**Background**

A university robotics group keeps a campus with paved car parks and paths. In autumn, fallen leaves lie there damp and slippery, and staff clear them by hand. The group wants a self-driving machine on wheels that gathers the leaves into a bag, and that also serves as a test bed for outdoor navigation.

**Goals**

- Clear a strip at least 550 mm wide, with leaf litter up to 35 mm deep, at a working speed of 3 km/h.
- Hold 5 kg of damp leaves and carry a 3 kg rucksack with a laptop during trials.
- Collect for 30 minutes before anything is charged or changed.
- Sweep on slopes of 5 degrees. Fully laden and without power, hold still on a wet slope of 8 degrees.
- Keep driving when the driven wheels cross a dip 15 mm deep.
- Stop within 1 m on level ground if power fails at top speed.

**Constraints**

- Two robots a year, built by a university workshop that machines, bends and prints small batches. No production moulds. Assembly is with hand tools.
- At most 1,150 mm long, 750 mm wide and 1,350 mm high, to pass campus doors and lifts.
- At most 50 kg empty, so that two people can lift it.
- Used in dry weather, on ground that may be wet and gritty. No kerbs.
- It carries the group's 3D lidar: 102 mm in diameter, 87 mm high, with a 1/4-20 thread in its base between two 4 mm dowels 88.9 mm apart. The lidar needs a clear view 45 degrees to either side of straight ahead.
- One stop button must halt driving, sweeping and collecting.
- Blockages must be cleared by hand. Nothing dangerous behind the opening may be powered while it is open.

The designer's answer:

**What the brief asks of the machine**

Load cases use the brief's limits: 50 kg of robot, 5 kg of leaves and a 3 kg rucksack, so 58 kg.

- Climbing 5 degrees: 58 × 9.81 × sin 5° = 50 N. I allow 40 N more for rolling and sweeping.
- Holding on 8 degrees: 58 × 9.81 × sin 8° = 79 N.
- Lifting by four hands: 50 × 9.81 / 4, about 125 N each.

**1. Sweep the leaves together, then suck them up**

A plain suction nozzle 550 mm wide and 42 mm high has a mouth of 0.023 m². The fan's 0.125 m³/s would pass it at only 5.4 m/s, which is weak for wet leaves stuck to asphalt. A sweeper with a plain hopper loses on room: loose leaves at an assumed 60 kg/m³ make 5 kg fill 83 litres.

So two side brushes turn inward and feed an intake about 300 mm wide. A roller flicks the leaves forward under a funnel, and a fan lifts, shreds and bags them. The bag holds about 27 litres (0.118 m² × 264 mm × 0.86 for its rounded sides). In the tube's 91 mm bore the air runs at 0.125 / 0.0065 = 19 m/s.

**2. Stack the machine on an open frame**

Sweeper, fan and bag in one row would be about 640 + 280 + 380 = 1,300 mm long, over the limit. I put the fan above the intake, on a vertical tube, and hang the bag behind it, partly over the battery bay.

The frame is 30 mm slotted aluminium profile, 750 × 510 mm. A welded frame would be stiffer, but a prototype's sensors and brackets move, and slots let them. Four uprights stand in the rear half, which leaves the front open for tube and sweeper. The upper side rails therefore overhang. A lifting hand at the front end gives 125 N × 363 mm = 45 N m, or 27 MPa in the profile.

**3. Put the motors inside the driven wheels**

The sweeper's own wheel ends 215 mm from the middle and the tyre begins at 277 mm. That leaves 62 mm for all brackets, too little for an inboard gearmotor. Moving the tyres outward spends the width limit.

- Each 182 mm tyre runs on a direct-drive hub motor. Climbing asks 90 N × 0.091 m / 2 = 4.1 N m per wheel; each motor gives 6.5 N m rated and 15 N m peak.
- The tyre's middle lies between the hub's two 6003 bearings.
- A direct drive rolls freely without current, so each wheel has a spring-applied 5 N m brake. Holding asks 79 N × 0.091 m = 7.2 N m of the pair's 10 N m.

**4. Let the castors yield**

Rigid castors front and rear would hang the driven wheels in a dip. The weight lies about 36 mm ahead of the axle, so the robot stands on its driven wheels and two front castors.

- The single rear castor has 50 mm of travel on a soft spring of 0.74 N/mm.
- Each front castor has 20 mm, on a spring of 5.8 N/mm preloaded by 11 mm, so about 64 N. Standing asks 51 N.

**5. Drive the roller from the ground, the side brushes by motor**

The roller should turn in step with travel, so its two 160 mm wheels drive it through 65:24 gears. At 3 km/h they turn at about 100 rpm and the roller at 270 rpm. A freewheel in each pinion lets the faster wheel drive in a bend.

Each wheel hangs on an arm that swings about the roller's axis, so the gears stay in mesh. A spring presses it down with 45 N × 38 / 49 = 35 N.

The side brushes should keep their speed when the robot creeps, so each has a 100 rpm worm gearmotor of 0.65 N m. With an assumed 10 N of bristle pressure, friction of 0.4 and a 130 mm radius they ask 0.52 N m. They lean 5 degrees forward, so that the bristles release the leaves at the rear.

**6. Give the fan its own supply**

The 125 mm impeller asks an estimated 0.46 N m at 10,000 rpm; its motor gives 0.5 N m. A hardened three-armed blade under it cuts the leaves. The fan draws 610 W from two 20 V tool packs, so half an hour takes 610 W × 0.5 h = 305 Wh. Packs of 4 Ah would hold only 160 Wh, about 16 minutes, so these are of 10 Ah and hold 400 Wh. Fed from the traction battery, the fan would run for 512 Wh / 1,125 W = 27 minutes, and then leave the robot without power to drive home. The packs change in seconds.

A small fan on the same shaft draws clean air through the motor, whatever the state of duct and bag.

**7. Make the opening safe**

With one screw out, the suction tube slides down 56 mm and comes free. A finger on the tube holds a switch closed in the fan relay's circuit, so lowering the tube cuts the power. The stop button cuts the supply of the contactor, brakes, brush motors and fan relay together.

**Making two a year**

- Profile: sawn and drilled, with M8 threads in the core where a bar is joined end-on without a bracket.
- Plates and straps: mostly 5052 sheet, laser-cut, and bent where needed with inner radii of one thickness.
- Motor housings, guides and blocks: 6061, turned or milled. Bearing seats that must align are cut in one chucking where the shape allows.
- Sweeper body, fan housing, handle and covers: PA12 powder prints, which need no mould. Long ones stand on end in the machine.
- Lid: ASA sheet formed over one simple tool, with draft on every wall.
- Bag: fabric, cut flat and sewn.
- Bought: motors, brakes, castors, bearings, freewheels, bristles, batteries, stop box, and the electronics apart from one switching board. The lidar is the group's own.

**Cables**

Motor leads leave through the hollow axles, rise behind printed guards and pass grommets in the drive beam. They end in keyed plugs on the electronics box; no two kinds of plug mate.

**Assembly and service**

1. Slide the lower frame together, then add uprights, shelf rails and upper rails.
2. Bolt on the drives with their beam.
3. Slide in the wired floor, plug in the leads, fit the shelf.
4. Fit the rear castor, slide in the sweeper from the front, then fit the front castors.
5. Stand the tubes in the funnel, lower the fan head onto them and clamp the tube.
6. Add bag, lidar, stop button and caps.

The roller's two half shells come off downward. Slotted straps reset the height of all brushes as they wear.

**Check against the brief**

- Strip of 550 mm: met. The bristles touch the ground over about 620 mm.
- Litter of 35 mm: it passes the intake's front, which is 42 mm high. How cleanly it's gathered is to be tested.
- 3 km/h: met, at about 87 rpm of the tyres; the motors reach 150 rpm.
- 5 kg of leaves: to be tested. It needs shredding to about 185 kg/m³; if the leaves stay looser, the bag must grow.
- Rucksack of 3 kg: met. With the full bag it puts 80 N on the shelf: 80 N × 312 mm / 4 bends the 448 × 2 mm sheet with 21 MPa, and 5052-H32 yields at about 190 MPa.
- 30 minutes: met. The traction battery gives 512 Wh / 515 W, about an hour, and the tool packs give 400 Wh / 610 W, about 39 minutes of suction, or 35 at the 18 V that such packs average under load.
- Sweeping on 5 degrees: torque met; stability to be tested. Nose up beyond roughly 6.5 degrees laden, the robot rocks back and the brushes lift.
- Holding on 8 degrees: missed. The brakes' torque is enough and grip on wet ground is to be tested, but nose up the robot would rock back, so the weight must move further ahead of the axle; how far has to be worked out, as it costs the driven tyres grip. The front castors' springs then need more preload, or the nose sinks onto its brushes.
- Dip of 15 mm: to be tested. An estimated 141 N stays on the driven tyres in a 20 mm dip, and less once the weight has moved forward.
- Stopping in 1 m: 110 N on 58 kg takes 0.54 m from 1.43 m/s, plus the brakes' closing time. To be tested.
- Size, at most 1,150 × 750 × 1,350 mm: met, at 1,020 × 665 × 1,200 mm, or about 705 mm wide when the front castors' brake pedals point outward.
- Mass: the pieces add up to 42 kg without cables, which is under 50 kg; to be weighed.
- Lidar mount: met. Its platform has a hole for the 1/4-20 screw between two of 4.3 mm, 88.9 mm apart.
- Lidar view: met. Its lead shades a narrow strip between about 55 and 60 degrees to the left.
- Stop button: met in the circuit, but the fan still draws air as it runs down, until it has a brake.
- Wet, gritty ground: not shown. The hubs are sealed, but brakes, sweeper gears and castor bushes lie open; they need covers or wipers if a trial on wet grit wears them or weakens the brakes.
- Hand tools: enough for the screws. Whether a hand press seats stators, bearings and clinch nuts has to be tried.
- Dead fan: met at the suction tube, but missed at the bag, whose neck has no switch. There the fan must be switched off by hand first. The bag is emptied by its zip while the neck stays tied, so switches that close only with the neck tied and the zip shut must join the fan relay's circuit. The fan has no brake, so it must run down before a hand goes in. It needs one that works without power and stops the blade before a hand can reach it; whether the blade's nut holds under braking is to be tested.

Two weak spots remain. With 0.01 N m for its cooling fan, the fan motor has only about 6% in hand at its rated torque, before the blade cuts anything. The cutting torque has to be measured before release; if the total passes 0.5 N m, the fan needs a stronger motor. The screws under the sweeper's straps clear the ground by about 17 mm, which rules out kerbs.

The model that follows doesn't yet have the weight further forward, the bag's switches or the fan's brake, and can't be released without them.

design.py (build123d, millimetres) builds the pieces and their assembly, and ends with product, the parts list, where each made piece names the folder of its shop programs. Its other words: bodies: what moves as one, the first standing still; joins: how the copies of a body hold; joints: a tree, each at 0 in the pose drawn; flexible: thin and springy; stops: copies that meet at the end of a range; couples: gears, screws, belts and cables; followers: pushed along until they touch; rolls: how it runs on the floor; springs: their two ends; cables: drawn only; order: each copy with the way it comes from, and how far; show: about six seconds of the product at work; along: threaded on before the wire is fixed; prop: only held or worked on; carries: the load of its use; yearly: how many are made in a year; spec: the ratings, loads, sizes and flows of such a product; drives: what moves each axis; tools: tool points with their payload. Part 1 of 5:

FILE: design.py
"""Leaf-collecting robot: a slotted-profile frame on two hub motors, with a sweeper, a garden vacuum and a lidar."""
import math
from bisect import bisect
from collections import defaultdict
from functools import cache
from itertools import accumulate

from build123d import *


# ---------------------------------------------------------------- frame; x runs forward from its rear face
BAR = 30  # light slotted profile 30 x 30, slot 8
SLOT, LIP, CORE, CORE_D, CORNER_VOID = 8.2, 2.1, 6.8, 11.6, 4.4
GROOVE = [(SLOT / 2, BAR / 2 + 1), (SLOT / 2, BAR / 2 - LIP), (8.25, BAR / 2 - LIP), (8.25, 9.3), (3, 4.05)]
END_THREAD, KEY_HOLE = 22, 6  # M8 in the core, and the hole through which a key reaches its screw
LENGTH, WIDTH, UPRIGHT = 750, 510, 620
SIDE, RAIL_Y = WIDTH / 2, (WIDTH - BAR) / 2
LOW_Z, SHELF_Z = 247, 491  # centre lines
UP_Z = LOW_Z + UPRIGHT + BAR
REAR_X, FLOOR_X, MID_X, HEAD_X, FRONT_X = BAR / 2, 225, 357, 727, LENGTH - BAR / 2
UNDER, LOW_TOP, SHELF_TOP, UP_TOP = LOW_Z - BAR / 2, LOW_Z + BAR / 2, SHELF_Z + BAR / 2, UP_Z + BAR / 2
TOP_POST, TOP_RAIL, HANGING_POST = 145, 146, 93
CRADLE_POST, CRADLE_Y, CRADLE_BAR, CRADLE_BAR_Z = 160, 55, 140, 1064
LIDAR_POST, OUTRIGGER = 171, 105
BARS = {  # length, tapped ends, and where holes cross along x and along y
    "lower side rail": (LENGTH, 0, (REAR_X, FLOOR_X, FRONT_X), (REAR_X, MID_X)),
    "upper side rail": (LENGTH, 0, (MID_X, HEAD_X), (REAR_X, MID_X)),
    "upright": (UPRIGHT, 2, (SHELF_Z - LOW_TOP,), (SHELF_Z - LOW_TOP,)),
    "cross rail": (WIDTH - 2 * BAR, 2, (), ()),
    "shelf rail": (MID_X - REAR_X - BAR, 2, (), ()),
    "top post": (TOP_POST, 0, (TOP_POST - BAR / 2,), ()),
    "top rail": (TOP_RAIL, 2, (), (TOP_RAIL / 2,)),
    "hanging post": (HANGING_POST, 1, (), ()),
    "cradle post": (CRADLE_POST, 0, (), ()),
    "cradle bar": (CRADLE_BAR, 0, (CRADLE_BAR / 2 - CRADLE_Y, CRADLE_BAR / 2 + CRADLE_Y), ()),
    "lidar post": (LIDAR_POST, 0, (), ()),
    "outrigger": (OUTRIGGER, 0, (), (OUTRIGGER / 2,)),
}
BRACKET_WALL, BRACKET_HOLE = 4, 18
M4_FREE, M6_FREE, PILOT, PILOT_DEEP, BOSS = 4.5, 6.6, 3.3, 15, 11  # pilot and boss for a 4.2 tapping screw
CROSS_HOLES = {"cradle bar": M6_FREE, "outrigger": 15}  # the others are for the key
THICK, SHEET, THIN = 4, 3, 2
WASHER_D, WASHER_T = 17, 3  # heavy washer M6, where a screw bears on plastic or over a slot
END_FLOAT, CLINCH_HOLE, BUSH_FLANGE = 0.2, 5.4, 1  # between a shaft's two bearings; for a self-clinching nut M4; of a plastic bush

# ---------------------------------------------------------------- drive; z runs outward along the axle from the hub's inner face
AXLE_X, TYRE_D, TYRE_W, HUB_Y = 330, 182, 50, 275
AXLE_Z = TYRE_D / 2
AXLE_D, AXLE_SEAT, AXLE_COLLAR, AXLE_BORE, AXLE_END, AXLE_FLAT = 17, 22, 25, 9, -35, 7
STATOR_HUB, STATOR_WEB = (22, 38), (26, 30)  # from and to; the hub is pressed against the axle's collar
ENCODER_RING, ENCODER_Z, ENCODER_SUNK, ENCODER_GAP = (40, 52, 3), 4, 1.5, 0.8  # the ring lies in a recess of the cover
READER_Y, READER_FOOT, READER_PEGS, READER_SCREWS = 23, 3, (-5, 5), (-11.5, 11.5)
HUB_BEARING, HUB_INNER, HUB_OUTER = (17, 35, 10), -6, 43  # 6003, and where the two start
HUB_SEAT = HUB_BEARING[1] - 0.02  # N7 and retaining compound, for bearings with C3 play, because the outer ring turns and the hub runs warm
HUB_D, MAGNET_D, HUB_JOINT, HUB_PCD, HUB_BOSS = 138, 122, 5, 130, 48
HUB_SHELL = [(15, 55), (15, 53), (HUB_SEAT / 2, 53), (HUB_SEAT / 2, 43.5), (18, 43), (58, 43), (58, 38), (MAGNET_D / 2, 38), (MAGNET_D / 2, 5.5), (MAGNET_D / 2 + 0.5, HUB_JOINT),
             (HUB_D / 2, HUB_JOINT), (HUB_D / 2, 46), (HUB_D / 2 - 1, 47), (53, 47), (51, 49), (HUB_BOSS / 2, 49), (HUB_BOSS / 2, 54.5), (HUB_BOSS / 2 - 0.5, 55)]
SEAL, SEAL_Z = (AXLE_D, 30, 7), -14
BRAKE_D, BRAKE_L, BRAKE_BORE, BRAKE_PILOT, BRAKE_PCD, BRAKE_LEAD = 84, 17, 24, 40, 72, (-5.5, 8)  # the lead: how far forward, and how far from the back
BRAKE_ROTOR, BRAKE_BOSS, BRAKE_FLATS, BRAKE_FLATS_END = (66, 10, 13), 46, 42, -2.5  # the rotor: diameter, from, to
COVER_BACK, COVER_FACE, RING_SEAT = 2, ENCODER_Z + ENCODER_SUNK, ENCODER_RING[1] + 0.04
HUB_COVER = [(15.5, SEAL_Z), (15, SEAL_Z + 0.5), (15, HUB_INNER), (HUB_SEAT / 2, HUB_INNER), (HUB_SEAT / 2, ENCODER_Z - 0.5), (18, ENCODER_Z), (RING_SEAT / 2, ENCODER_Z), (RING_SEAT / 2, COVER_FACE - 0.3),
             (RING_SEAT / 2 + 0.3, COVER_FACE), (58, COVER_FACE), (58, 7), (60.5, 7), (MAGNET_D / 2 - 0.03, 6.5), (MAGNET_D / 2 - 0.03, HUB_JOINT), (HUB_D / 2 - 0.2, HUB_JOINT), (HUB_D / 2 - 0.2, COVER_BACK),
             (34, COVER_BACK), (30, 1), (BRAKE_BOSS / 2 + 1, 1), (BRAKE_BOSS / 2, 0), (BRAKE_BOSS / 2, SEAL_Z + 1), (BRAKE_BOSS / 2 - 1, SEAL_Z)]
HUB_CAP = [(0, 57.5), (0, 55.5), (HUB_BOSS / 2 - 0.04, 55.5), (HUB_BOSS / 2 - 0.04, 49.5), (HUB_BOSS / 2 + 0.5, 49), (44, 49), (44, 52.5), (42, 54.5), (30, 57.5)]
AXLE = [(0, 53), (8, 53), (AXLE_D / 2, 52.5), (AXLE_D / 2, HUB_OUTER - END_FLOAT), (10.5, HUB_OUTER - END_FLOAT), (AXLE_SEAT / 2 - 0.05, 42.3), (AXLE_SEAT / 2 - 0.05, STATOR_HUB[1] + 0.5), (AXLE_SEAT / 2 + 0.02, STATOR_HUB[1]),
        (AXLE_SEAT / 2 + 0.02, STATOR_HUB[0]), (AXLE_COLLAR / 2, STATOR_HUB[0]), (AXLE_COLLAR / 2, 6), (10.5, 4), (AXLE_D / 2, 4), (AXLE_D / 2, AXLE_END + 0.5), (8, AXLE_END), (0, AXLE_END)]
AXLE_DRILL, CABLE_SLOT, KEY = 53, (13, 16, AXLE_BORE), (30, 12, 5)  # slots: middle, length, width
MANDREL_THREAD = 9  # M6 in the axle's outer end, for a mandrel that guides the magnets over the stator
AXLE_LEADS, POTTING = {"phases": (5, -1.4), "sensor": (3, 2.7)}, 8  # each lead's diameter, and how far forward it lies in the bore
BEAM_W, BEAM_H = 100, 54
BEAM = [(-(BEAM_W - SHEET) / 2, -BEAM_H), (-(BEAM_W - SHEET) / 2, -SHEET / 2), ((BEAM_W - SHEET) / 2, -SHEET / 2), ((BEAM_W - SHEET) / 2, -BEAM_H)]
BEAM_PORTS, BEAM_PORT_D = [(0, -150), (0, 150)], 26  # grommets, through which the motors' plugs pass
BLOCK_T, BLOCK_W, BLOCK_HEAD, BLOCK_LEG, BLOCK_BOLT = 24, 93, 50, 48, 36
BLOCK_TOP = UNDER - SHEET - AXLE_Z
SPIGOT_D, SPIGOT_L = BRAKE_BORE - 0.04, 4.5  # round the axle's seat; it centres the brake
BLOCK_POCKETS, BLOCK_POCKET_DEEP = [(30, 30, 26), (72, 30, 26), (115, 54, 30)], 18  # height of the middle, width, height
STAY_W, STAY_SCREWS, CLAMP_PITCH, CLAMP_T, CLAMP_Z = 40, (52, 92), 32, 8, -11
LEAD_HOLE, LEAD_HOLE_Y = 16, BLOCK_POCKETS[1][0]  # for the brake's lead
LEAD_GUARD, LEAD_GUARD_SCREWS = (22, (-6, 94), 13.5), [(s * 17, STAY_SCREWS[0]) for s in (-1, 1)]  # width, from and to, depth

# ---------------------------------------------------------------- castors
# The robot stands on its drive wheels and front castors, with its weight 36 mm ahead of the axle. The rear castor yields softly: the drive tyres bear 200 N on the level, 171 N at the foot of a 6.5 degree ramp and 141 N in a hollow of 20 mm.
REAR_CASTOR_X, REAR_WHEEL, REAR_TYRE, REAR_TRAIL, REAR_HEIGHT, REAR_STEM = -23, 125, 32, 40, 155, (12, 25)
REAR_BUMP, REAR_BUSH, ROD_BUSH, REAR_STOP, REAR_FLATS = 50, (20, 23, 16.5, 30, 1.5), (12, 14, 12, 20), 15, (17, 10)  # the flats: across, and their length
REAR_SPRING_D, REAR_SPRING_WIRE, REAR_SPRING_COILS, REAR_SPRING_FREE, REAR_SPRING_L = 19, 1.6, 17, 120, 90  # with its own weight the castor bears 32 N at rest and 69 N at the stop
REAR_FOOT_W, REAR_FOOT_T, REAR_FOOT_SCREWS = 65, -REAR_CASTOR_X - BAR / 2, (-24, 24)  # the guide's foot lies round the cross rail's corner
REAR_GUIDE_Z, REAR_BORE, REAR_SEAT, ROD_THREAD = UNDER - REAR_FOOT_T, REAR_BUSH[1] - 0.3, 17, 12
REAR_SPRING_Z, REAR_BORE_DEEP = REAR_GUIDE_Z + REAR_SEAT, REAR_SEAT + REAR_SPRING_L + BUSH_FLANGE
REAR_GUIDE_H = REAR_BORE_DEEP + ROD_BUSH[2]
REAR_SHANK, REAR_PLUNGER_L = REAR_SPRING_Z - REAR_HEIGHT, REAR_GUIDE_Z + REAR_GUIDE_H - REAR_HEIGHT
REAR_PLUNGER = [(0, 0), (9.5, 0), (REAR_BUSH[0] / 2 - 0.02, 0.5), (REAR_BUSH[0] / 2 - 0.02, REAR_SHANK - 0.4), (9.6, REAR_SHANK), (REAR_STOP / 2, REAR_SHANK), (REAR_STOP / 2, REAR_SHANK + REAR_SPRING_L - REAR_BUMP),
                (ROD_BUSH[0] / 2 - 0.02, REAR_SHANK + REAR_SPRING_L - REAR_BUMP), (ROD_BUSH[0] / 2 - 0.02, REAR_PLUNGER_L - 0.5), (5.5, REAR_PLUNGER_L), (0, REAR_PLUNGER_L)]
CASTOR_X, CASTOR_Y, CASTOR_WHEEL, CASTOR_TRAIL, CASTOR_HEIGHT = 615, 280, 55, 22, 95
OUTRIGGER_Z, HANGER_PITCH, HANGER_H = 205, 68, 90
GUIDE_TOP = OUTRIGGER_Z - BAR / 2
GUIDE_W, GUIDE_HEAD, GUIDE_POST, GUIDE_H, GUIDE_PITCH = 70, 18, 34, 65, 52
GUIDE_SLOT, GUIDE_SLOT_Z, GUIDE_SLOT_DEEP = (20, 6), 8 - GUIDE_H, 2  # in the outer face, near the foot
PLUNGER_D, PLUNGER_HEAD, PLUNGER_STOP, PLUNGER_ROD, PLUNGER_COLLAR, PLUNGER_FLATS, BUMP = 16, 22, 13, 10, 4, (14, 8), 20
CASTOR_BUSH, GUIDE_BORE, SEAT_T, STEM_THREAD = (PLUNGER_D, 18, 12, 24), 24.5, 4, 17  # the bush: bore, outside, length, flange
SPRING_D, SPRING_WIRE, SPRING_COILS, SPRING_FREE, SPRING_L = 17.5, 2, 7.5, 56, 45  # 64 N at rest and 181 N at the stop; standing asks 51 N and braking 111 N
GUIDE_BORE_DEEP = SEAT_T + SPRING_L + PLUNGER_COLLAR + BUSH_FLANGE
SPRING_Z = GUIDE_TOP - SEAT_T - SPRING_L
COLLAR_TOP, PLUNGER_L = SPRING_Z - CASTOR_HEIGHT, GUIDE_TOP + BAR + 1 - CASTOR_HEIGHT
PLUNGER = [(0, 0), (7.5, 0), (PLUNGER_D / 2 - 0.02, 0.5), (PLUNGER_D / 2 - 0.02, COLLAR_TOP - PLUNGER_COLLAR), (PLUNGER_HEAD / 2, COLLAR_TOP - PLUNGER_COLLAR), (PLUNGER_HEAD / 2, COLLAR_TOP),
           (PLUNGER_STOP / 2, COLLAR_TOP), (PLUNGER_STOP / 2, COLLAR_TOP + SPRING_L - BUMP), (PLUNGER_ROD / 2 - 0.05, COLLAR_TOP + SPRING_L - BUMP), (PLUNGER_ROD / 2 - 0.05, PLUNGER_L - 0.5), (4.45, PLUNGER_L), (0, PLUNGER_L)]
SEAT_D = CROSS_HOLES["outrigger"] - 0.1
SPRING_SEAT = [(PLUNGER_ROD / 2, 0), (GUIDE_BORE / 2 - 0.1, 0), (GUIDE_BORE / 2 - 0.1, SEAT_T), (SEAT_D / 2, SEAT_T), (SEAT_D / 2, SEAT_T + BAR - 0.5), (SEAT_D / 2 - 0.5, SEAT_T + BAR), (PLUNGER_ROD / 2, SEAT_T + BAR)]

# ---------------------------------------------------------------- sweeper; x from the suction tube's axis, z from the floor
TUBE_X, WALL = 578, 3
DECK, SILL, CHEEK_IN, CHEEK_REAR, CHEEK_OUT = 121, 24, 150, 196, 205
CHEEK_X, CHEEK_RISE = (-257, -148, 122), 66  # rear end, end of the wheel's recess, front end; the length over which it rises to clear the side brush
CHEEK_LEAD, CHEEK_LEAD_D = (-215, 173), 14  # the brush motor's cable and its plug pass here
LID_RIM, LID_WALL, LID_DRAFT = DECK + 0.5, 2.4, 4
LID_PLAN = [(-190, 195), (130, 195), (184, 115)]
LID_TOP = [(-200, 196), (-150, 195), (-78, 178), (195, 157)]
RECESS_X, RECESS, RECESS_Z = -26, (210, 138), 148
LID_SCREWS, LID_SCREW_HOLE, LID_HOLE = [(x, y) for x in (-110, 58) for y in (-48, 48)], 5, 116
DECK_SCREWS, TONGUE_SCREWS = [(x, 161) for x in (-120, -35, 50)], [(66, 180), (108, 172)]
FUNNEL = [(28, -113, -51, -138, 138, 5), (60, -100, -18, -112, 112, 3.5), (95, -72, 38, -70, 70, 2.4), (DECK + 1, -56, 56, -56, 56, 2)]
MODULE, WHEEL_TEETH, PINION_TEETH, GEAR_W, GEAR_BORE = 1.25, 65, 24, 8, 70  # before their tyres slip, the two wheels give the roller 0.5 N m on wet leaves and 0.65 on dry ground
FREEWHEEL, FREEWHEEL_KEY, PINION_LIP = (8, 22, 9), (3, 1), 1  # CSK8, one in each pinion; the keyway of its outer ring: width, depth
SWEEP_WHEEL_X, SWEEP_WHEEL_D, SWEEP_WHEEL_Y, SWEEP_WHEEL_W = -241, 160, 199, 16
ROLLER_D, ROLLER_L, ROLLER_BEARING, ROLLER_SCREW_Y, ROLLER_SEAT = 114, 280, (12, 28, 8), 131, 13
ROLLER_PRESS, BRUSH_PRESS = 3, 6  # the free bristles reach so far below the ground; like springs, all are drawn as it bends them
SWEEP_WHEEL_Z, ROLLER_Z, ARM_L = SWEEP_WHEEL_D / 2, ROLLER_D / 2 - ROLLER_PRESS, MODULE * (WHEEL_TEETH + PINION_TEETH) / 2
ARM_RISE, ARM_SWING = math.degrees(math.asin((SWEEP_WHEEL_Z - ROLLER_Z) / ARM_L)), (-9, 18)  # a wheel can drop 8 mm and rise 14
ROLLER_X = SWEEP_WHEEL_X + ARM_L * math.cos(math.radians(ARM_RISE))
ARM_Y, ARM_W, ARM_LEVER, ARM_PIVOT, WHEEL_BUSH = 180.5, 24.4, 38, 20, (10, 12, 10, 18)
ARM_SPRING_D, ARM_SPRING_WIRE, ARM_SPRING_COILS, ARM_SPRING_FREE, ARM_SPRING_L = 20, 1.8, 11, 83, 55  # 45 N, which press the idle wheel down with 35 N
FREEWHEEL_Y = SWEEP_WHEEL_Y + GEAR_W - FREEWHEEL[2]
ROLLER_END = [(0, 206.8), (3.6, 206.8), (FREEWHEEL[0] / 2 + 0.01, 206.4), (FREEWHEEL[0] / 2 + 0.01, FREEWHEEL_Y), (5.5, FREEWHEEL_Y), (6, FREEWHEEL_Y - 0.5), (6, 150.6), (7.5, 150.6)]  # both ends are alike
CUP_D, CUP_L, CUP_SEAT = 32, 13, ROLLER_BEARING[1] - 0.01
CUP_END = CHEEK_REAR - CHEEK_IN
BEARING_CUP = [(7, CUP_END), (7, 10), (11.5, 10), (11.5, 9), (CUP_SEAT / 2, 9), (CUP_SEAT / 2, 0.5), (14.5, 0), (CUP_D / 2, 0), (CUP_D / 2, CUP_L - 0.5), (CUP_D / 2 - 0.5, CUP_L),
               (ARM_PIVOT / 2, CUP_L), (ARM_PIVOT / 2, CUP_END - 1), (ARM_PIVOT / 2 - 1, CUP_END)]
REAR_LIP, SIDE_LIP = (298, 43, (-120, -40, 40, 120)), (314, 43, (-135, -45, 45, 135))  # length, height, screws
REAR_LIP_X, LIP_Z, STRIP_W = -263, 37, 14
SIDE_LIP_X = REAR_LIP_X + SIDE_LIP[0] / 2  # the side lips run from the rear one to the side brushes
APRON = [(-140, 27.5), (-112, 27.5), (-60, 42), (-30, 42), (-10, 54)]  # the intake's underside: leaves up to 42 mm high pass its open front
BRUSH_X, BRUSH_Y, BRUSH_Z, BRUSH_D, BRUSH_DISC, BRUSH_LEAN, TUFTS = 192, 195, 60, 260, 130, 5, 72  # z: the motor's face
POD_D, POD_TOP, MOTOR_YAW = 76, 101, 12
DISC_HUB, DISC_FOOT = 11, -19
GEARBOX_HOLES, POD_SCREWS = [(x, y) for x in (-35, 13) for y in (-15, 15)], [(0, 30), (0, -30), (30, 0)]
NOSE_LOW = [(122.2, 0.1), (191, 0.1), (191, 112), (198, 160), (175, 229), (140, 212), (122.2, CHEEK_OUT)]
NOSE_HIGH = [(122.2, 0.1), (187, 0.1), (187, 116), (160, 157), (134, 196.5), (128, 197), (122.2, 197)]
CARRY_SCREWS, CARRY_TAB, CARRY_SUNK = [(180, -30), (180, 30)], 10, 4
STRAP_X, STRAP_W, STRAP_SLOTS, STRAP_FOOT, STRAP_SCREWS = -83, 58, 42, 186, 80
STRAP = [(STRAP_FOOT - 14 - SIDE, SILL - THICK / 2), (THICK / 2, SILL - THICK / 2), (THICK / 2, 265)]  # x outward from the rail's face
ARM_SEAT_X = STRAP_X - STRAP_SCREWS / 2 - WALL / 2  # the arm's spring stands on the cheek's rear rib

# ---------------------------------------------------------------- suction tubes
PIPE_D, PIPE_WALL, PIPE_TOP = 114, 3, 430
SOCKET_D, SOCKET_Z, SOCKET_L, SOCKET_PLAY = 120, 385, 110, 0.6  # the socket slides on the pipe
TUBE_Z, TUBE_L, TUBE_TOP_D, TUBE_LOW_D = 486, 378, 96, 110
TUBE_SCREW, TUBE_BOSS, TUBE_EAR = 13, 58, 7  # the screw that clamps the tube's ear: below the tube's top, its boss from the axis, and the ear round it
BAND_Z, BAND_L = 462, 46
TUBE_SWITCH, SWITCH_HOLES, SWITCH_LEAD = (27.8, 15.9, 10.3), [(-11.1, 5.15), (11.1, -5.15)], -1.5  # V3 microswitch
SWITCH_Y, SWITCH_Z, SWITCH_LEVER = 53, 875, (-11.5, 14.5, 9.8)  # its seat on the inlet; its lever: hinge, tip, and how far under its middle when pressed
FINGER_X, FINGER_Y, LEVER_T, LEVER_FREE = (8.5, 15.5), (55, 61), 0.5, 8  # the tube's finger, which presses the lever through a slot, by so many degrees
TUBE_DROP, TUBE_UNSCREWED = TUBE_Z - PIPE_TOP, 15 * 360  # with its screw out, the tube slides down onto the pipe

# ---------------------------------------------------------------- vacuum head; x from the fan's axis, z from the volute's joint
FAN_Z, ROOF, FLOOR, OUTLET_D, OUTLET_X = 970, 38, -48, 70, -216
VOLUTE = [(-155, -36), (-118, -42), (-78, -68), (0, -100), (78, -80), (120, 0), (92, 88), (0, 122), (-84, 92), (-125, 52), (-155, 36)]
VOLUTE_SCREWS, LUG_OUT, LUG_D, LUG_ROOT, LUG_Z, LUG_GRIP = (0.05, 0.2, 0.38, 0.6, 0.79, 0.94), 5, 14, 30, (-14, 18), 4  # the screws stand at these parts of the wall's length, and so far outside it
JOINT_FLANGE, JOINT_LIP, JOINT_PLAY = (((-150, 130), (-4, 4)), 3), 2, 0.3  # the flange in x and z, and how proud; a lip on the lower half enters a groove in the upper
TONGUE, TONGUE_BACK, TONGUE_NOSE = [(77, 174), (85, 225), (104, 280)], (-170, -41), 5  # radii and angles of its face toward the impeller; its back runs to the outlet's wall
VOLUTE_PANEL, VOLUTE_RIBS, VOLUTE_RIB_X = ((-46, 90), (2, 31)), (-8, 17, 28), (-110, -46)  # the raised panel in x and z; the ribs' heights and their ends
HOOD = [(-97, 84), (-78, 111), (11, 146), (26, 142), (59, 116), (72, ROOF), (-56, ROOF), (-62, 68)]
HOOD_FACE = [(-76, 88), (-64, 106), (14, 139), (24, 136), (52, 113), (65, ROOF), (-46, ROOF), (-52, 74)]
HOOD_Y, HOOD_SCREWS = (34, 56), [(x, y) for x in (-28, 50) for y in (-49, 49)]
GRIP_PATH = [(-165, 52), (-108, 96), (-70, 134), (-44, 172), (-10, 198), (30, 213), (60, 213), (95, 196), (128, 173), (150, 140), (156, 127)]
GRIP_H, GRIP_W, SHELL = 32, 36, 2.5
WEB, WEB_W = [(-76, 112.6), (-56, 165), (-22, 190), (2, 196), (16, 166), (11, 146.8)], 26
WEB_PANEL, WEB_EYE, LOUVRES = [(-62, 127), (-49, 161), (-12, 174), (-21, 141)], [(1, 152), (1, 180), (10, 165), (7, 152)], (3, 9, 21)  # louvres: count, pitch, slope
WEB_DUCT, WEB_DUCT_W = [(-58, 110), (-36, 164), (-11, 170), (-16, 126)], 18  # the cooling air's way from the hood to the louvres
SHELL_SCREWS, LUG_SCREWS, SHELL_SEAT = [(-40, 177), (22, 211), (138, 160)], [(-120, 52), (96, 54)], 5
PACK_AT, PACK_LEAN, PACK, PACK_LOW, PACK_Y = (157, 90), 31, (128, 80, 70), -56, 42  # middle of the packs' seat, its lean from upright, and where on it the packs' lower end lies
TERMINAL_X, MOTOR_LEAD, COIL_LEADS = (10, 22), (56, 0, 72), [(-50, -34, -7), (-50, -26, -7)]  # the coil's leads: from the board, and to the tube's switch
RELAY_AT, RELAY, FAN_FUSE_AT, FAN_FUSE, ROCKER_AT = (-24, -24.5), (32, 27, 20), (-30, -15), (22, 12, 20), (0, -17)  # in the battery foot, and in its left wall
CONTROLLER, CONTROLLER_X, CONTROLLER_FINS = (14, 54, 42), 51, (5, 6, 6)  # fins: count, pitch, height
CONTROLLER_SCREWS = [(CONTROLLER_X, y) for y in (-18, 18)]
PIVOT, GUARD_SCREW_Y, GUARD_W, GUARD_FLOOR = (145, -12), 34, 92, 9
EAR_TOP, EAR_T = -19, 6
ELBOW_X, ELBOW_R, ELBOW_END = -313, 55, -95
FAN_BEARING, FAN_LOW, FAN_HIGH, CAN_D, CAN_TOP, STATOR_D, STATOR_Z, STACK = (8, 22, 7), 39, 92, 72, 95, 58, 53, 30
CAN_PCD, SHIELD_PCD, VENT_PCD, VENT_D, FAN_SEAT = 42, 65, 42, 9, FAN_BEARING[1] - 0.01
VENTS, WINDOW_Z, CHANNEL_D, CHANNEL_PCD, LEAD_BUSH = 9, 51, 8, 61, (7, VENT_D, 7, 10.5)  # windows in the can, channels behind the stator, vents in the shield; the front window is for the leads
COOLER_D, COOLER_EYE, COOLER_VANES, COOLER_Z, BAFFLE_Z = 70, 52, 12, (103.5, 112), 92  # the cooling fan moves 4.4 l/s at 400 Pa, for 0.01 N m; 90 W warm the can by 55 K
FAN_CAN = [(8.5, 35), (14.5, 35), (15, 35.5), (15, ROOF), (CAN_D / 2 - 0.5, ROOF), (CAN_D / 2, 38.5), (CAN_D / 2, CAN_TOP), (29.5, CAN_TOP), (STATOR_D / 2, CAN_TOP - 0.5), (STATOR_D / 2, STATOR_Z),
           (27.5, STATOR_Z), (27.5, 46), (11.5, 46), (FAN_SEAT / 2, 45.5), (FAN_SEAT / 2, FAN_LOW), (8.5, FAN_LOW)]
SHIELD_TOP, WAVE_WASHER = CAN_TOP + 3, (17.8, 21.6, 0.3, 1.2)  # the washer preloads both bearings with 30 N: bore, outside, sheet, working height
PRELOAD_Z, SLIDING_SEAT = FAN_HIGH + FAN_BEARING[2], FAN_BEARING[1] + 0.02
FAN_SHIELD = [(8.5, SHIELD_TOP + 5), (8.5, PRELOAD_Z + WAVE_WASHER[3]), (SLIDING_SEAT / 2, PRELOAD_Z + WAVE_WASHER[3]), (SLIDING_SEAT / 2, FAN_HIGH + 0.5), (11.5, FAN_HIGH), (28.5, FAN_HIGH), (STATOR_D / 2 - 0.02, FAN_HIGH + 0.5),
              (STATOR_D / 2 - 0.02, CAN_TOP), (CAN_D / 2, CAN_TOP), (CAN_D / 2, SHIELD_TOP), (15, SHIELD_TOP), (14, SHIELD_TOP + 5)]
IMPELLER_D, VANES, VANE_T = 125, 8, 4  # at 10000 rpm it draws 0.125 m3/s through the open duct, for 0.46 N m
BLADE_D, BLADE_T, BLADE_Z, BLADE_BORE, FAN_FLAT, FAN_WASHER = 84, 3, -30, 8.04, 3.1, (8.4, 21, 4)
SLEEVE_D, FLANGE_D, FLANGE_TOP, DRIVE_PIN, DRIVE_PINS = 14, 30, -22, (4, 16), 22  # three dowels on this circle are pressed into the hub, and drive blade and impeller
PIN_FREE, HUB_FLAT_TOP = 4.6, -20  # the dowels' holes in those two; the hub's bore is D-shaped up to this height
IMPELLER_HUB = [(4.5, FAN_LOW), (4, FAN_LOW - 0.5), (4, HUB_FLAT_TOP), (0, HUB_FLAT_TOP), (0, BLADE_Z + BLADE_T), (FLANGE_D / 2, BLADE_Z + BLADE_T), (FLANGE_D / 2, FLANGE_TOP), (SLEEVE_D / 2 - 0.02, FLANGE_TOP),
                (SLEEVE_D / 2 - 0.02, 32), (6, 33), (6, FAN_LOW)]
SHAFT_STEP, SHAFT_TOP, SHAFT_THREAD = BLADE_Z - 1, COOLER_Z[1] - 1, 7  # the step lies inside the washer, 3 mm short of the nut
FAN_SHAFT = [(0, -44), (2.3, -44), (3, -43.3), (3, SHAFT_STEP - 2), (2.3, SHAFT_STEP - 2), (2.3, SHAFT_STEP), (3.6, SHAFT_STEP), (4, SHAFT_STEP + 0.4), (4, 46), (5.6, 46), (6, 46.4), (6, FAN_HIGH - 0.4),
             (5.6, FAN_HIGH), (4, FAN_HIGH), (4, SHAFT_TOP - 0.4), (3.6, SHAFT_TOP), (0, SHAFT_TOP)]
FAN_FLATS, BLADE_EDGE, BLADE_ROOT, BLADE_BEVEL = [(SHAFT_STEP, HUB_FLAT_TOP + 2), (COOLER_Z[0], SHAFT_TOP)], 6, 20, 30  # the flats for hub and cooling fan: from and to

# ---------------------------------------------------------------- bags; the leaf bag's seam is in x and z from the top of its neck
BAG_TOP, CLOTH, NECK_D = 905, 1, OUTLET_D - 0.2
BAG_SEAM = [(0, -14), (-80, -16), (-120, -45), (-126, -130), (-122, -280), (-108, -372), (-50, -393.2), (30, -391.4), (85, -362), (130, -316), (195, -305), (243, -292), (254, -225), (246, -130), (212, -52), (150, -33), (75, -26)]
BAG_DEEP, BAG_MIDDLE = {1: 84, -1: 180}, (45, -185)  # right and left of the seam
BAG_SWELL = [(0, 1), (0.3, 0.985), (0.6, 0.94), (0.84, 0.85), (0.96, 0.74), (1, 0.62)]  # part of the depth, size of the outline there
BAG_SEWN = (0, 3, 5)  # the outlines at which wall, shoulder and face of each half are sewn together
ZIP = (3, 5)  # the points of the seam between which it opens
KIT_BAG_AT = (240, -156)
KIT_BAG = [(0, -108, 96, -60, 62, 4), (90, -98, 98, -58, 64, 4), (190, -74, 98, -60, 62, 3.5), (260, -68, 94, -58, 58, 3.2), (325, -78, 76, -48, 50, 3)]  # rows: height, rear, front, right, left, fullness
KIT_POCKET = [(8, -92, 50, -65, -20, 4), (90, -84, 58, -67, -20, 4), (205, -52, 54, -65, -20, 4)]
KIT_FLAP = [(248, -66, 90, -66, 30, 4), (285, -76, 92, -65, 54, 3.6), (338, -84, 60, -54, 54, 3.4)]
KIT_MOUTH = [(-100, 0), (70, 0), (70, 134), (29, 151), (8, 143), (-45, 199), (-100, 199)]
KIT_SEAM, KIT_STRAP, KIT_BUCKLE = [(-29, 48), (-25, 44), (52, 126), (48, 130)], [(-26, 301), (28, 260), (50, 290), (-7, 320)], [(26, 258), (35, 254), (59, 286), (50, 292)]

# ---------------------------------------------------------------- lidar, stop button and lower bay
LIDAR_X, LIDAR_Z, LIDAR_D, LIDAR_WINDOW, LIDAR_H, LIDAR_PINS = 801, 733, 102, (44, 78), 87, 88.9  # 1/4-20 and two dowels
PLATFORM_SCREWS, GLAND_Z, GLAND_TURN, GLAND_R = (20, 46), 22, 55, 60
PLATFORM = [(HEAD_X + (BAR + THICK) / 2 - LIDAR_X, 58), (HEAD_X + (BAR + THICK) / 2 - LIDAR_X, -THICK / 2), (LIDAR_D / 2 + 2, -THICK / 2)]
STOP_AT, STOP_BOX, STOP_H, STOP_FIX, STOP_LEAD = (343, -220), 68, 53, (54, 40), 25
STOP_SEAM, STOP_ARCH = 35, (40, 10)  # the joint of base and lid rises in a wave on two sides: its length and height
BAY_Z, FLOOR_L, PANEL_W = LOW_TOP + SHEET, FLOOR_X + BAR / 2, WIDTH - 2 * BAR - 2
FLOOR_SCREWS = [(REAR_X, -190), (REAR_X, 190), (FLOOR_X, -135), (FLOOR_X, 190)]
FLOOR_WINDOW = (128, 130, 130)  # under the battery: middle, length, width
SHELF_SCREWS = [(x, y) for x in (REAR_X, MID_X) for y in (-205, 205)]
BOX_X, BOX_Y, BOX, BOX_DEEP = 132, -174, 200, 48  # the white box: middle, joint face, side, depth
BOX_PLATE, BOX_FOOT = [(30, THIN / 2), (THIN / 2, THIN / 2), (THIN / 2, BOX - 2)], 11
BOX_SCREWS, BOX_PEG = [(-92, 20), (-92, 190), (92, 190)], (92, 20)  # no driver gets past the battery to the fourth corner
BOX_FEET, BOX_PORT = (-60, 0, 60), (10, 181, 42, 16)  # the port is for the wires that stay in the bay
DRIVER_AT, DRIVER, DRIVER_HOLES = (-39, 80), (88, 140, 30), (60, 128)
BOARD_AT, BOARD, BOARD_HOLES, STANDOFF = (47, 84), (76, 140), [(x, y) for x in (-33, 33) for y in (-65, 46)], 8
BOARD_CORNER = 2
BOARD_PLUGS = {name: 9 * k - 31.5 for k, name in enumerate(["supply", "contactor", "serial", "brakes", "stop", "right brush", "left brush", "fan"])}
BATTERY_AT, BATTERY, BATTERY_STRAPS = (141, -32), (188, 175, 170), (105, 180)
POLES, BATTERY_STRAP_W, STRAP_GROOVE = (72, 66), 25, 2
BATTERY_STRAP = [(s * x, z) for s, way in ((-1, 1), (1, -1)) for x, z in ((BATTERY[1] / 2 + 23, 1), (BATTERY[1] / 2 + 1.2, 1), (BATTERY[1] / 2 + 1.2, BATTERY[2] - STRAP_GROOVE + 1))[::way]]
STRAP_FEET = BATTERY[1] + 29
UNITS = {"fuse": (170, 110, 50, 24, 22), "isolator": (170, 175, 50, 50, 40), "contactor": (75, 175, 50, 46, 52), "converter": (75, 115, 60, 44, 24), "branch fuse": (85, 211, 50, 20, 18)}  # x, y, size
STUD_X, STUD_D, STUD_H, POLE_D, POLE_H, BOOT_GRIP = 18, 9, 6, 16, 9, 0.94
COMPUTER_AT, COMPUTER, COMPUTER_HOLES = (95, 130), (116, 124, 42), 75  # VESA 75
INTERFACE_AT, INTERFACE, INTERFACE_HOLES = (300, 170), (60, 70, 26), 50
IMU, IMU_HOLES = (36, 44, 16), 30
CHARGE_AT, CHARGE, CHARGE_HOLES = (215, 203), (44, 26, 24), [(-15, 0), (15, 0)]
PLUG_L, SOCKET_FLANGE, SOCKET_BACK = 14, 2, 6
PLUGS = {  # width, height and length of each kind's nose, and the corner that keys it; no two kinds mate
    "Plug": (11, 5, 8, 2),  # 12 V
    "Network plug": (11.7, 8, 12, 0),  # RJ45
    "USB plug": (12, 4.5, 9, 0),  # USB-A
    "USB-C plug": (8.3, 2.5, 6.5, 0),  # USB-C
    "Charger plug": (15.5, 8, 8, 3),  # XT60; it comes with the charger
    "Bus plug": (9, 7, 8, 2), "Serial plug": (10, 6, 6, 1.5), "Lidar plug": (13, 9, 10, 3),
    "Phase plug": (12.5, 6.5, 8, 2), "Sensor plug": (12, 7.5, 8, 2.5), "Brush plug": (8, 4.5, 8, 1.5), "Stop plug": (6.5, 6.5, 8, 2), "Fan plug": (5, 8, 8, 2),
}
BOX_SOCKETS = {"left sensor": -77, "left phases": -59, "right sensor": -41, "right phases": -23, "stop": 41, "right brush": 54, "left brush": 67.5, "fan": 79.5}  # in a row with the port
BOX_KINDS = {"sensor": "Sensor", "phases": "Phase", "brush": "Brush", "stop": "Stop", "fan": "Fan"}
SOCKETS = {  # where each lies on its case, the way that it faces, and its plug
    "Computer": {"serial": ((58, -40, -20), (1, 0, 0), "Serial plug"), "supply": ((58, -10, -20), (1, 0, 0), "Plug"), "inertial": ((58, 15, -20), (1, 0, 0), "USB plug"),
                 "network": ((58, 40, -20), (1, 0, 0), "Network plug"), "bus": ((23, -62, -20), (0, -1, 0), "Bus plug"), "service": ((-40, -62, -20), (0, -1, 0), "Network plug")},
    "Lidar interface": {"lidar": ((10, 0, -26), (0, 0, -1), "Lidar plug"), "supply": ((-15, -15, -26), (0, 0, -1), "Plug"), "network": ((-30, 10, -16), (-1, 0, 0), "Network plug")},
    "Inertial sensor": {"data": ((-3, 22, -11.5), (0, 1, 0), "USB-C plug")},
    "Charge socket": {"charger": ((0, 0, -24), (0, 0, -1), "Charger plug")},
}


# ================================================================ lofted bodies
def row_outline(x, y0, y1, z0, z1, n, mid, slope, side):
    """The outline across X at x: y0 to y1 wide at height mid, z0 to z1 high. n: 2 an ellipse, 3 full, 6 nearly square; (above, below) if they differ. Both halves lean in from mid by slope, the draft."""
    y, half, edges = (y0 + y1) / 2, (y1 - y0) / 2, []
    for high, power in zip((z1 - mid, z0 - mid), n if isinstance(n, tuple) else (n, n)):
        if abs(high) < 1e-6:
            edges.append(Edge.make_line((x, y1, mid), (x, y0, mid)))
            continue
        lean = min(slope * abs(high), 0.6 * half)
        turns = [k * math.pi / 400 for k in range(401)]
        rise = [abs(math.sin(t)) ** (2 / power) if 0 < k < 400 else 0 for k, t in enumerate(turns)]
        fine = [Vector(x, y + (half - lean * r) * math.copysign(abs(math.cos(t)) ** (2 / power), math.cos(t)), mid + high * r) for t, r in zip(turns, rise)]
        run = [0, *accumulate((b - a).length for a, b in zip(fine, fine[1:]))]
        spots = [(bisect(run, s := run[-1] * k / 12) - 1, s) for k in range(1, 12)]
        points = [fine[0], *(fine[i] + (fine[i + 1] - fine[i]) * ((s - run[i]) / (run[i + 1] - run[i])) for i, s in spots), fine[-1]]
        ways = [Vector(0, -lean, way * high).normalized() * (run[-1] / 12) for way in (1, -1)]
        edges.append(Edge.make_spline(points, ways, parameters=list(range(13)), scale=False))
    return Wire([edges[side < 0], Edge.make_line((x, y0, mid), (x, y1, mid))] if side else edges)


def rounded(s, depth, how):
    """Rows that close the end s over depth: a "dome", a barrel about "y" or "z" (which narrows at its tip, for draft), or "flat" with an edge of that radius."""
    x, y0, y1, z0, z1, n, mid = s
    y, out = (y0 + y1) / 2, []
    for f in (0.12, 0.2, 0.3, 0.4, 0.5, 0.6, 0.7, 0.8, 0.87, 0.93, 0.97, 0.99, 1):
        fy, fz = {"dome": (f, f), "y": (1, f), "z": (f, 1 - (1 - f) ** 4 * 1.3), "flat": (1, 1)}[how]
        edge = abs(depth) * (1 - f) * (how == "flat")
        out.append((x + depth * (1 - math.sqrt(1 - f * f)), y + (y0 - y) * fy + edge, y + (y1 - y) * fy - edge, mid + (z0 - mid) * fz + edge, mid + (z1 - mid) * fz - edge, n, mid))
    return out


def even(rows):
    """Rows at even steps, on curves that pass through the given ones and never overshoot them: a loft through uneven sections bulges."""
    flat = [(*r[:5], *(r[5] if isinstance(r[5], tuple) else (r[5], r[5])), r[6]) for r in rows]
    steps = [math.hypot(b[0] - a[0], max(abs(v - u) for u, v in zip(a[1:5], b[1:5]))) for a, b in zip(flat, flat[1:])]
    rates = [[(v - u) / h for u, v in zip(a, b)] for a, b, h in zip(flat, flat[1:], steps)]
    slopes = [rates[0], *([2 * p * q / (p + q) if p * q > 0 else 0 for p, q in zip(a, b)] for a, b in zip(rates, rates[1:])), rates[-1]]
    out, count = [], min(max(round(sum(steps) / 15), 20), 40)
    for i in range(count):
        s, k = i * sum(steps) / (count - 1), 0
        while k < len(steps) - 1 and s > steps[k]:
            s, k = s - steps[k], k + 1
        t, h = s / steps[k], steps[k]
        r = [(1 + 2 * t) * (1 - t) ** 2 * a + t * (1 - t) ** 2 * h * p + t * t * (3 - 2 * t) * b + t * t * (t - 1) * h * q for a, b, p, q in zip(flat[k], flat[k + 1], slopes[k], slopes[k + 1])]
        out.append((*r[:5], (r[5], r[6]), r[7]))
    return out


def laid(rows, wall, start, end, past):
    rows = [(*r[:5], r[5] if len(r) > 5 else 2.5, r[6] if len(r) > 6 else (r[3] + r[4]) / 2) for r in rows]
    if wall:
        slope = lambda k, i: (rows[min(k + 1, len(rows) - 1)][i] - rows[max(k - 1, 0)][i]) / (rows[min(k + 1, len(rows) - 1)][0] - rows[max(k - 1, 0)][0])
        rows = [(r[0], *(r[i] + wall * math.hypot(1, slope(k, i)) * (1 if i % 2 else -1) for i in range(1, 5)), *r[5:]) for k, r in enumerate(rows)]
    for way, how in ((1, start), (-1, end)):
        first, rest = (rows[0], rows[1:]) if way > 0 else (rows[-1], rows[-2::-1])
        first = (first[0] + way * (wall if how else -past * bool(wall)), *first[1:])
        rows = ((rounded(first, way * max(how[0] - wall, 1), how[1]) if how else [first]) + rest)[::way]
    return even(rows)


def body(rows, wall=0.0, start=None, end=None, side=0, past=1.0, draft=1.5, at=Plane.XY):
    """A smooth solid along X through rows (x, y0, y1, z0, z1, n, mid); n and mid may be left off; mid = z0 (a flat bottom) is for solid bodies with square or dome ends only.
    start, end: (depth, "dome", "y", "z" or "flat") closes that end inside the first or last x, round or with an edge radius, and the next row lies further in than depth; None cuts it square and leaves it open.
    With wall: the room inside, which runs past an open end. side: 1 or -1 gives only what lies above or below mid; a room then reaches 1 past it, so that a half shell is the one less the other. at: where X, Y and Z lie."""
    rows = [(*r[:6], r[6] - side * bool(wall)) for r in laid(rows, wall, start, end, past)]
    near = [(rows[max(k - 1, 0)], rows[min(k + 1, len(rows) - 1)]) for k in range(len(rows))]
    steep = [min(math.hypot(1, max(abs(b[1] - a[1]), abs(b[2] - a[2])) / (b[0] - a[0])), 4) for a, b in near]
    return Solid.make_loft([at * row_outline(*r, math.tan(math.radians(draft)) * s, side) for r, s in zip(rows, steep)])


# ================================================================ features
X, Y, Z = Vector(1, 0, 0), Vector(0, 1, 0), Vector(0, 0, 1)
UP, DOWN = (Align.CENTER, Align.CENTER, Align.MIN), (Align.CENTER, Align.CENTER, Align.MAX)
CUT = Mode.SUBTRACT


def spot(at, z=Z, x=None):
    """A place at a point, with its z and x the given ways."""
    return Plane(origin=at, z_dir=z, x_dir=x).location


def polar(r, degrees):
    return r * math.cos(math.radians(degrees)), r * math.sin(math.radians(degrees))


def circle_of(d, count, first=0):
    return [polar(d / 2, first + 360 * k / count) for k in range(count)]


def corners(w, h):
    return [(a * w / 2, b * h / 2) for a in (-1, 1) for b in (-1, 1)]


def boss(at, way, d, length, mode=Mode.ADD):
    with Locations(spot(at, way)):
        Cylinder(d / 2, length, align=UP, mode=mode)


def hole(at, way, d, deep):
    boss(at, way, d, deep, CUT)


def drilled(at, way, d, deep):
    """A blind hole that ends in the drill's point."""
    hole(at, way, d, deep)
    with Locations(spot(Vector(at) + way * deep, way)):
        Cone(d / 2, 0, 0.3 * d, align=UP, mode=CUT)


def block(xs, ys, zs, mode=Mode.ADD):
    with Locations((sum(xs) / 2, sum(ys) / 2, sum(zs) / 2)):
        Box(abs(xs[1] - xs[0]), abs(ys[1] - ys[0]), abs(zs[1] - zs[0]), mode=mode)


def outline(points, plane=Plane.XY, inset=0, radius=0):
    """A polygon on a plane, drawn in by inset, with round corners."""
    area = sum(a[0] * b[1] - a[1] * b[0] for a, b in zip(points, [*points[1:], points[0]]))
    with BuildSketch(plane) as sketch:
        Polygon(*(points if area > 0 else points[::-1]), align=None)
        if inset:
            offset(amount=-inset, kind=Kind.INTERSECTION)
        if radius:
            fillet(sketch.vertices(), radius)
    return sketch.sketch


def side_prism(points, y0, y1, inset=0, mode=Mode.ADD):
    """An outline in x and z, from y0 to y1."""
    extrude(outline(points, Plane.XZ.offset(-y0), inset), amount=y1 - y0, dir=Y, mode=mode)


def turned(points, mode=Mode.ADD, arc=360):
    revolve(outline(points, Plane.XZ), Axis.Z, arc, mode=mode)


def ring(bore, outside, z0, z1, mode=Mode.ADD):
    turned([(bore / 2, z0), (outside / 2, z0), (outside / 2, z1), (bore / 2, z1)], mode)


def hexagon(across, z0, z1, mode=Mode.ADD):
    extrude(outline(circle_of(across / math.cos(math.pi / 6), 6), Plane.XY.offset(z0)), amount=z1 - z0, mode=mode)


def flat_bore(d, flat, z0, z1):
    """A D-shaped hole along z, its flat toward +x."""
    with BuildSketch(Plane.XY.offset(z0)) as shape:
        Circle(d / 2)
        with Locations((flat + d / 2, 0)):
            Rectangle(d, d, mode=CUT)
    extrude(shape.sketch, amount=z1 - z0, mode=CUT)


def arc_slot(radius, start, end, wide):
    """A slot with round ends, anticlockwise about the origin."""
    with BuildSketch() as slot:
        Circle(radius + wide / 2)
        Circle(radius - wide / 2, mode=CUT)
        add(outline([(0, 0), polar(2 * radius, start), polar(2 * radius, end)]), mode=Mode.INTERSECT)
        with Locations(polar(radius, start), polar(radius, end)):
            Circle(wide / 2)
    return slot.sketch


def bent(path, thickness, y0, y1):
    """Sheet along a centre line in x and z, bent at an inner radius of one thickness."""
    with BuildSketch(Plane.XZ.offset(-y0)) as edge:
        with BuildLine():
            FilletPolyline(*path, radius=1.5 * thickness)
        trace(line_width=thickness)
    extrude(edge.sketch, amount=y1 - y0, dir=Y)


def gear(teeth, play=0.2):
    """Involute teeth at 20 degrees, one of them on +x."""
    pitch = MODULE * teeth / 2
    base, root, tip = pitch * math.cos(math.radians(20)), pitch - 1.25 * MODULE, pitch + MODULE
    involute = lambda r: math.tan(math.acos(base / r)) - math.acos(base / r)
    half = lambda r: math.degrees((math.pi * MODULE / 2 - play) / (2 * pitch) + involute(pitch) - involute(max(r, base)))
    low = max(base, root + 0.2)
    with BuildSketch() as wheel:
        with BuildLine():
            for k in range(teeth):
                a = 360 * k / teeth
                for s in (-1, 1):
                    Line(polar(root, a + s * half(low)), polar(low, a + s * half(low)))
                    ThreePointArc(*(polar(r, a + s * half(r)) for r in (low, (low + tip) / 2, tip)))
                Line(polar(tip, a - half(tip)), polar(tip, a + half(tip)))
                Line(polar(root, a + half(low)), polar(root, a + 360 / teeth - half(low)))
        make_face()
    return wheel.sketch


def mirrored(part):
    with BuildPart() as other:
        add(part)
        mirror(about=Plane.XZ, mode=Mode.REPLACE)
    return other.part

# ================================================================ standard parts
def make_screw(d, length, head, high, key, domed=False):
    with BuildPart() as screw:
        crown = [(head / 2, 0.15 * high), (0.45 * head, 0.42 * high), (0.35 * head, 0.74 * high), (0.2 * head, high)] if domed else [(head / 2, 0.9 * high), (0.45 * head, high)]
        turned([(0, -length), (0.4 * d, -length), (d / 2, 0.1 * d - length), (d / 2, 0), (head / 2, 0), *crown, (0, high)])
        hexagon(key, 0.45 * high, high, CUT)
    return screw.part


def make_button_screw(d, length):
    return make_screw(d, length, *{3: (5.7, 1.65, 2), 4: (7.6, 2.2, 2.5), 6: (10.5, 3.3, 4), 6.35: (11.1, 3.4, 4), 8: (14, 4.4, 5)}[d], domed=True)


def make_cap_screw(length):
    return make_screw(6, length, 10, 6, 5)


def make_tapping_screw(d, length, head, high):
    with BuildPart() as screw:
        turned([(0, -length), (0.1 * d, -length), (d / 2, 0.8 * d - length), (d / 2, 0), (head / 2, 0), (head / 2, 0.57 * high), (0.325 * head, high), (0, high)])
        with Locations((0, 0, high)):
            Box(d, 0.2 * d, high, mode=CUT)
            Box(0.2 * d, d, high, mode=CUT)
    return screw.part


def make_insert(d, length):
    with BuildPart() as insert:
        ring(d, d + 1, -length, 0)
    return insert.part


def make_clinch_nut():
    with BuildPart() as nut:
        ring(4, 7.9, 0, 2)
        ring(4, CLINCH_HOLE, -0.9, 0)
    return nut.part


def make_cable_gland():
    with BuildPart() as gland:
        turned([(0, -8), (6, -8), (6, 5.5), (8.4, 5.5), (8.4, 16), (7.9, 17.2), (6, 22), (0, 22)])
        hexagon(15, 0, 3.5)
        hole((0, 0, -8), Z, 6.5, 30)
    return gland.part


def make_shoulder_screw():
    with BuildPart() as screw:
        turned([(0, -13), (3.4, -13), (4, -12.4), (4, 0), (5, 0), (5, 16), (8, 16), (8, 22.4), (7.4, 23), (0, 23)])
        hexagon(5, 18.8, 23, CUT)
    return screw.part


def make_lock_nut(d, across, high, whole):
    with BuildPart() as nut:
        hexagon(across, 0, high)
        turned([(0, high), (0.47 * across, high), (0.4 * across, whole), (0, whole)])
        hole((0, 0, 0), Z, d, whole)
    return nut.part


def make_flange_nut():
    with BuildPart() as nut:
        add(make_lock_nut(6, 10, 5.6, 7.3))
        turned([(3, 0), (7.1, 0), (7.1, 1.1), (3, 2.6)])
    return nut.part


def make_dowel():
    d, length = DRIVE_PIN
    with BuildPart() as pin:
        Cylinder(d / 2, length, align=UP)
        chamfer(pin.edges().filter_by(GeomType.CIRCLE), 0.4)
    return pin.part


def make_wave_washer():
    bore, outside, sheet, high = WAVE_WASHER
    rims = [Edge.make_spline([(*polar(d / 2, a), (high - sheet) / 2 * (1 + math.cos(math.radians(3 * a)))) for a in range(0, 360, 10)], periodic=True) for d in (bore, outside)]
    with BuildPart() as washer:
        extrude(Face.make_surface_from_curves(*rims), amount=sheet, dir=Z)
    return washer.part


def make_ring(bore, outside, width, edge=0):
    """Washers, seals, bearing rings and other plain rings, standing on z = 0."""
    with BuildPart() as part:
        ring(bore, outside, 0, width)
        if edge:
            chamfer(part.edges().filter_by(GeomType.CIRCLE), edge)
    return part.part


def make_bush(bore, outside, length, flange, thick=BUSH_FLANGE):
    """A plastic bush as pressed in; its flange lies on z = 0."""
    with BuildPart() as bush:
        end = thick - length
        turned([(bore / 2 + 0.02, end), (outside / 2 - 0.5, end), (outside / 2, end + 0.8), (outside / 2, 0), (flange / 2, 0), (flange / 2, thick), (bore / 2 + 0.3, thick), (bore / 2 + 0.02, thick - 0.3)])
    return bush.part


def make_inner_ring(bore, outside, width):
    land = bore + 0.32 * (outside - bore)
    with BuildPart() as part:
        add(make_ring(bore, land, width, 0.3))
        ring(land - 1.4, land, 0.3 * width - 0.1, 0.7 * width + 0.1, CUT)  # raceway
    return part.part


def make_outer_ring(bore, outside, width):
    land = bore + 0.32 * (outside - bore)
    with BuildPart() as part:
        add(make_ring(outside - 0.32 * (outside - bore), outside, width, 0.3))
        ring(land + 0.2, outside - 1, 0.3, width - 0.3)  # seals
        ring(land - 1.2, outside - 1, 0.3 * width, 0.7 * width)  # balls
    return part.part


def make_freewheel_outer_ring():
    (_, outside, width), (wide, deep) = FREEWHEEL, FREEWHEEL_KEY
    with BuildPart() as part:
        add(make_outer_ring(*FREEWHEEL))
        block((outside / 2 - deep, outside), (-wide / 2, wide / 2), (0, width), CUT)
    return part.part


def make_hammer_nut(thread):
    with BuildPart() as nut:
        extrude(outline([(-8, 0), (-8, -2.4), (-6.2, -4.2), (6.2, -4.2), (8, -2.4), (8, 0)], Plane.YZ), amount=3.9, both=True)
        with BuildSketch() as plan:
            Rectangle(7.8, 16)
            fillet([v for v in plan.vertices() if v.X * v.Y > 0], 3.5)  # two corners are round, so that it can turn one way
        extrude(amount=-4.2, mode=Mode.INTERSECT)
        with BuildSketch() as neck:
            Rectangle(7.8, 7.8)
            fillet([v for v in neck.vertices() if v.X * v.Y > 0], 3.5)
        extrude(amount=1.6)
        Cylinder(thread / 2, 20, mode=CUT)
    return nut.part


def make_corner_bracket(reach=BAR, high=BAR, web=BAR, wide=28, at=BRACKET_HOLE):
    """Its legs lie along x and z, with a web at each side. A tall one has a slot."""
    with BuildPart() as bracket:
        t = BRACKET_WALL
        side_prism([(0, 0), (reach, 0), (reach, t), (t, web), (t, high), (0, high)] if web < high else [(0, 0), (reach, 0), (reach, t), (t, high), (0, high)], -wide / 2, wide / 2)
        block((t, reach), (2.5 - wide / 2, wide / 2 - 2.5), (t, high), CUT)
        hole((at, 0, 0), Z, M6_FREE, t)
        with BuildSketch(Plane.YZ):
            with Locations((0, (BRACKET_HOLE + high - 12) / 2)):
                SlotOverall(high - BAR + M6_FREE + 0.5, M6_FREE, rotation=90)
        extrude(amount=t, mode=CUT)
    return bracket.part


def make_end_cap():
    with BuildPart() as cap:
        with BuildSketch():
            RectangleRounded(BAR, BAR, 1.5)
        extrude(amount=2.5)
        chamfer(cap.edges().group_by(Axis.Z)[-1], 0.6)
        turned([(0, 0), (CORE / 2 + 0.02, 0), (CORE / 2 + 0.02, -7), (2.8, -8), (0, -8)])
    return cap.part


def make_grommet(length, wide, panel):
    """For a round hole or a slot; the panel lies under z = 0."""
    with BuildPart() as grommet:
        for z, high, grow, mode in ((-panel, panel, 0, Mode.ADD), (0, 2, 5, Mode.ADD), (-panel - 2, 2, 2.4, Mode.ADD), (-panel - 2, panel + 4, -5, CUT)):
            with BuildSketch(Plane.XY.offset(z)):
                SlotOverall(length + grow, wide + grow) if length > wide else Circle((wide + grow) / 2)
            extrude(amount=high, mode=mode)
    return grommet.part


def make_cable_tie(x, y, radius):
    """Drawn tight round a section x by y; its lock is on +y."""
    with BuildPart() as tie:
        with BuildSketch():
            if radius < x / 2:
                RectangleRounded(x + 2.6, y + 2.6, radius + 1.3)
                RectangleRounded(x, y, radius, mode=CUT)
            else:
                Circle(radius + 1.3)
                Circle(radius, mode=CUT)
        extrude(amount=2.4, both=True)
        block((-4, 4), (y / 2 + 0.5, y / 2 + 5.5), (-3.8, 3.8))
    return tie.part


# ================================================================ frame
@cache
def profile_section():
    with BuildSketch() as shape:
        RectangleRounded(BAR, BAR, 1.5)
        with PolarLocations(0, 4):
            Polygon(*[(-x, y) for x, y in GROOVE], *GROOVE[::-1], align=None, mode=CUT)
        Circle(CORE_D / 2)
        Circle(CORE / 2, mode=CUT)
        with GridLocations(BAR - 6.8, BAR - 6.8, 2, 2):
            RectangleRounded(CORNER_VOID, CORNER_VOID, 1, mode=CUT)
    return shape.sketch


def profile(name):
    length, tapped, across_x, across_y = BARS[name]
    with BuildPart() as bar:
        extrude(profile_section(), amount=length, dir=Z)
        for at, way in [((0, 0, 0), Z), ((0, 0, length), -Z)][:tapped]:
            hole(at, way, 8, END_THREAD)
        for way, heights in ((X, across_x), (Y, across_y)):
            for z in heights:
                hole(Z * z - way * BAR / 2, way, CROSS_HOLES.get(name, KEY_HOLE), BAR)
    return bar.part


def make_lower_side_rail():
    return profile("lower side rail")


def make_upper_side_rail():
    return profile("upper side rail")


def make_upright():
    return profile("upright")


def make_cross_rail():
    return profile("cross rail")


def make_shelf_rail():
    return profile("shelf rail")


def make_top_post():
    return profile("top post")


def make_top_rail():
    return profile("top rail")


def make_hanging_post():
    return profile("hanging post")


def make_cradle_post():
    return profile("cradle post")


def make_cradle_bar():
    return profile("cradle bar")


def make_lidar_post():
    return profile("lidar post")


def make_outrigger():
    return profile("outrigger")


def floor_nuts():
    """The self-clinching nuts by which the box, the battery's straps and the switchgear are screwed to the floor plate."""
    return {"box": [(BOX_X + u, BOX_Y + BOX_FOOT) for u in BOX_FEET], "straps": [(x, BATTERY_AT[1] + s * STRAP_FEET / 2) for x in BATTERY_STRAPS for s in (-1, 1)],
            "switchgear": [(x + s * (long / 2 + 6), y) for x, y, long, _, _ in UNITS.values() for s in (-1, 1)]}


def make_floor_plate():
    with BuildPart() as plate:
        with BuildSketch():
            with Locations((FLOOR_L / 2, 0)):
                RectangleRounded(FLOOR_L, PANEL_W, 3)
            with Locations(*FLOOR_SCREWS):
                Circle(M6_FREE / 2, mode=CUT)
            with Locations(*sum(floor_nuts().values(), [])):
                Circle(CLINCH_HOLE / 2, mode=CUT)
            with Locations((FLOOR_WINDOW[0], BATTERY_AT[1])):
                RectangleRounded(*FLOOR_WINDOW[1:], 15, mode=CUT)
        extrude(amount=SHEET)
    return plate.part


def shelf_holes():
    units = ((COMPUTER_AT, corners(COMPUTER_HOLES, COMPUTER_HOLES)), (INTERFACE_AT, corners(0, INTERFACE_HOLES)[:2]), (CHARGE_AT, CHARGE_HOLES))
    return [(x + u, y + v) for (x, y), holes in units for u, v in holes]


def make_shelf_panel():
    with BuildPart() as panel:
        with BuildSketch():
            with Locations(((REAR_X + MID_X) / 2, 0)):
                RectangleRounded(MID_X - REAR_X + BAR, PANEL_W, 3)
            with Locations(*SHELF_SCREWS):
                Circle(M6_FREE / 2, mode=CUT)
            with Locations(*shelf_holes()):
                Circle(M4_FREE / 2, mode=CUT)
        extrude(amount=THIN)
    return panel.part
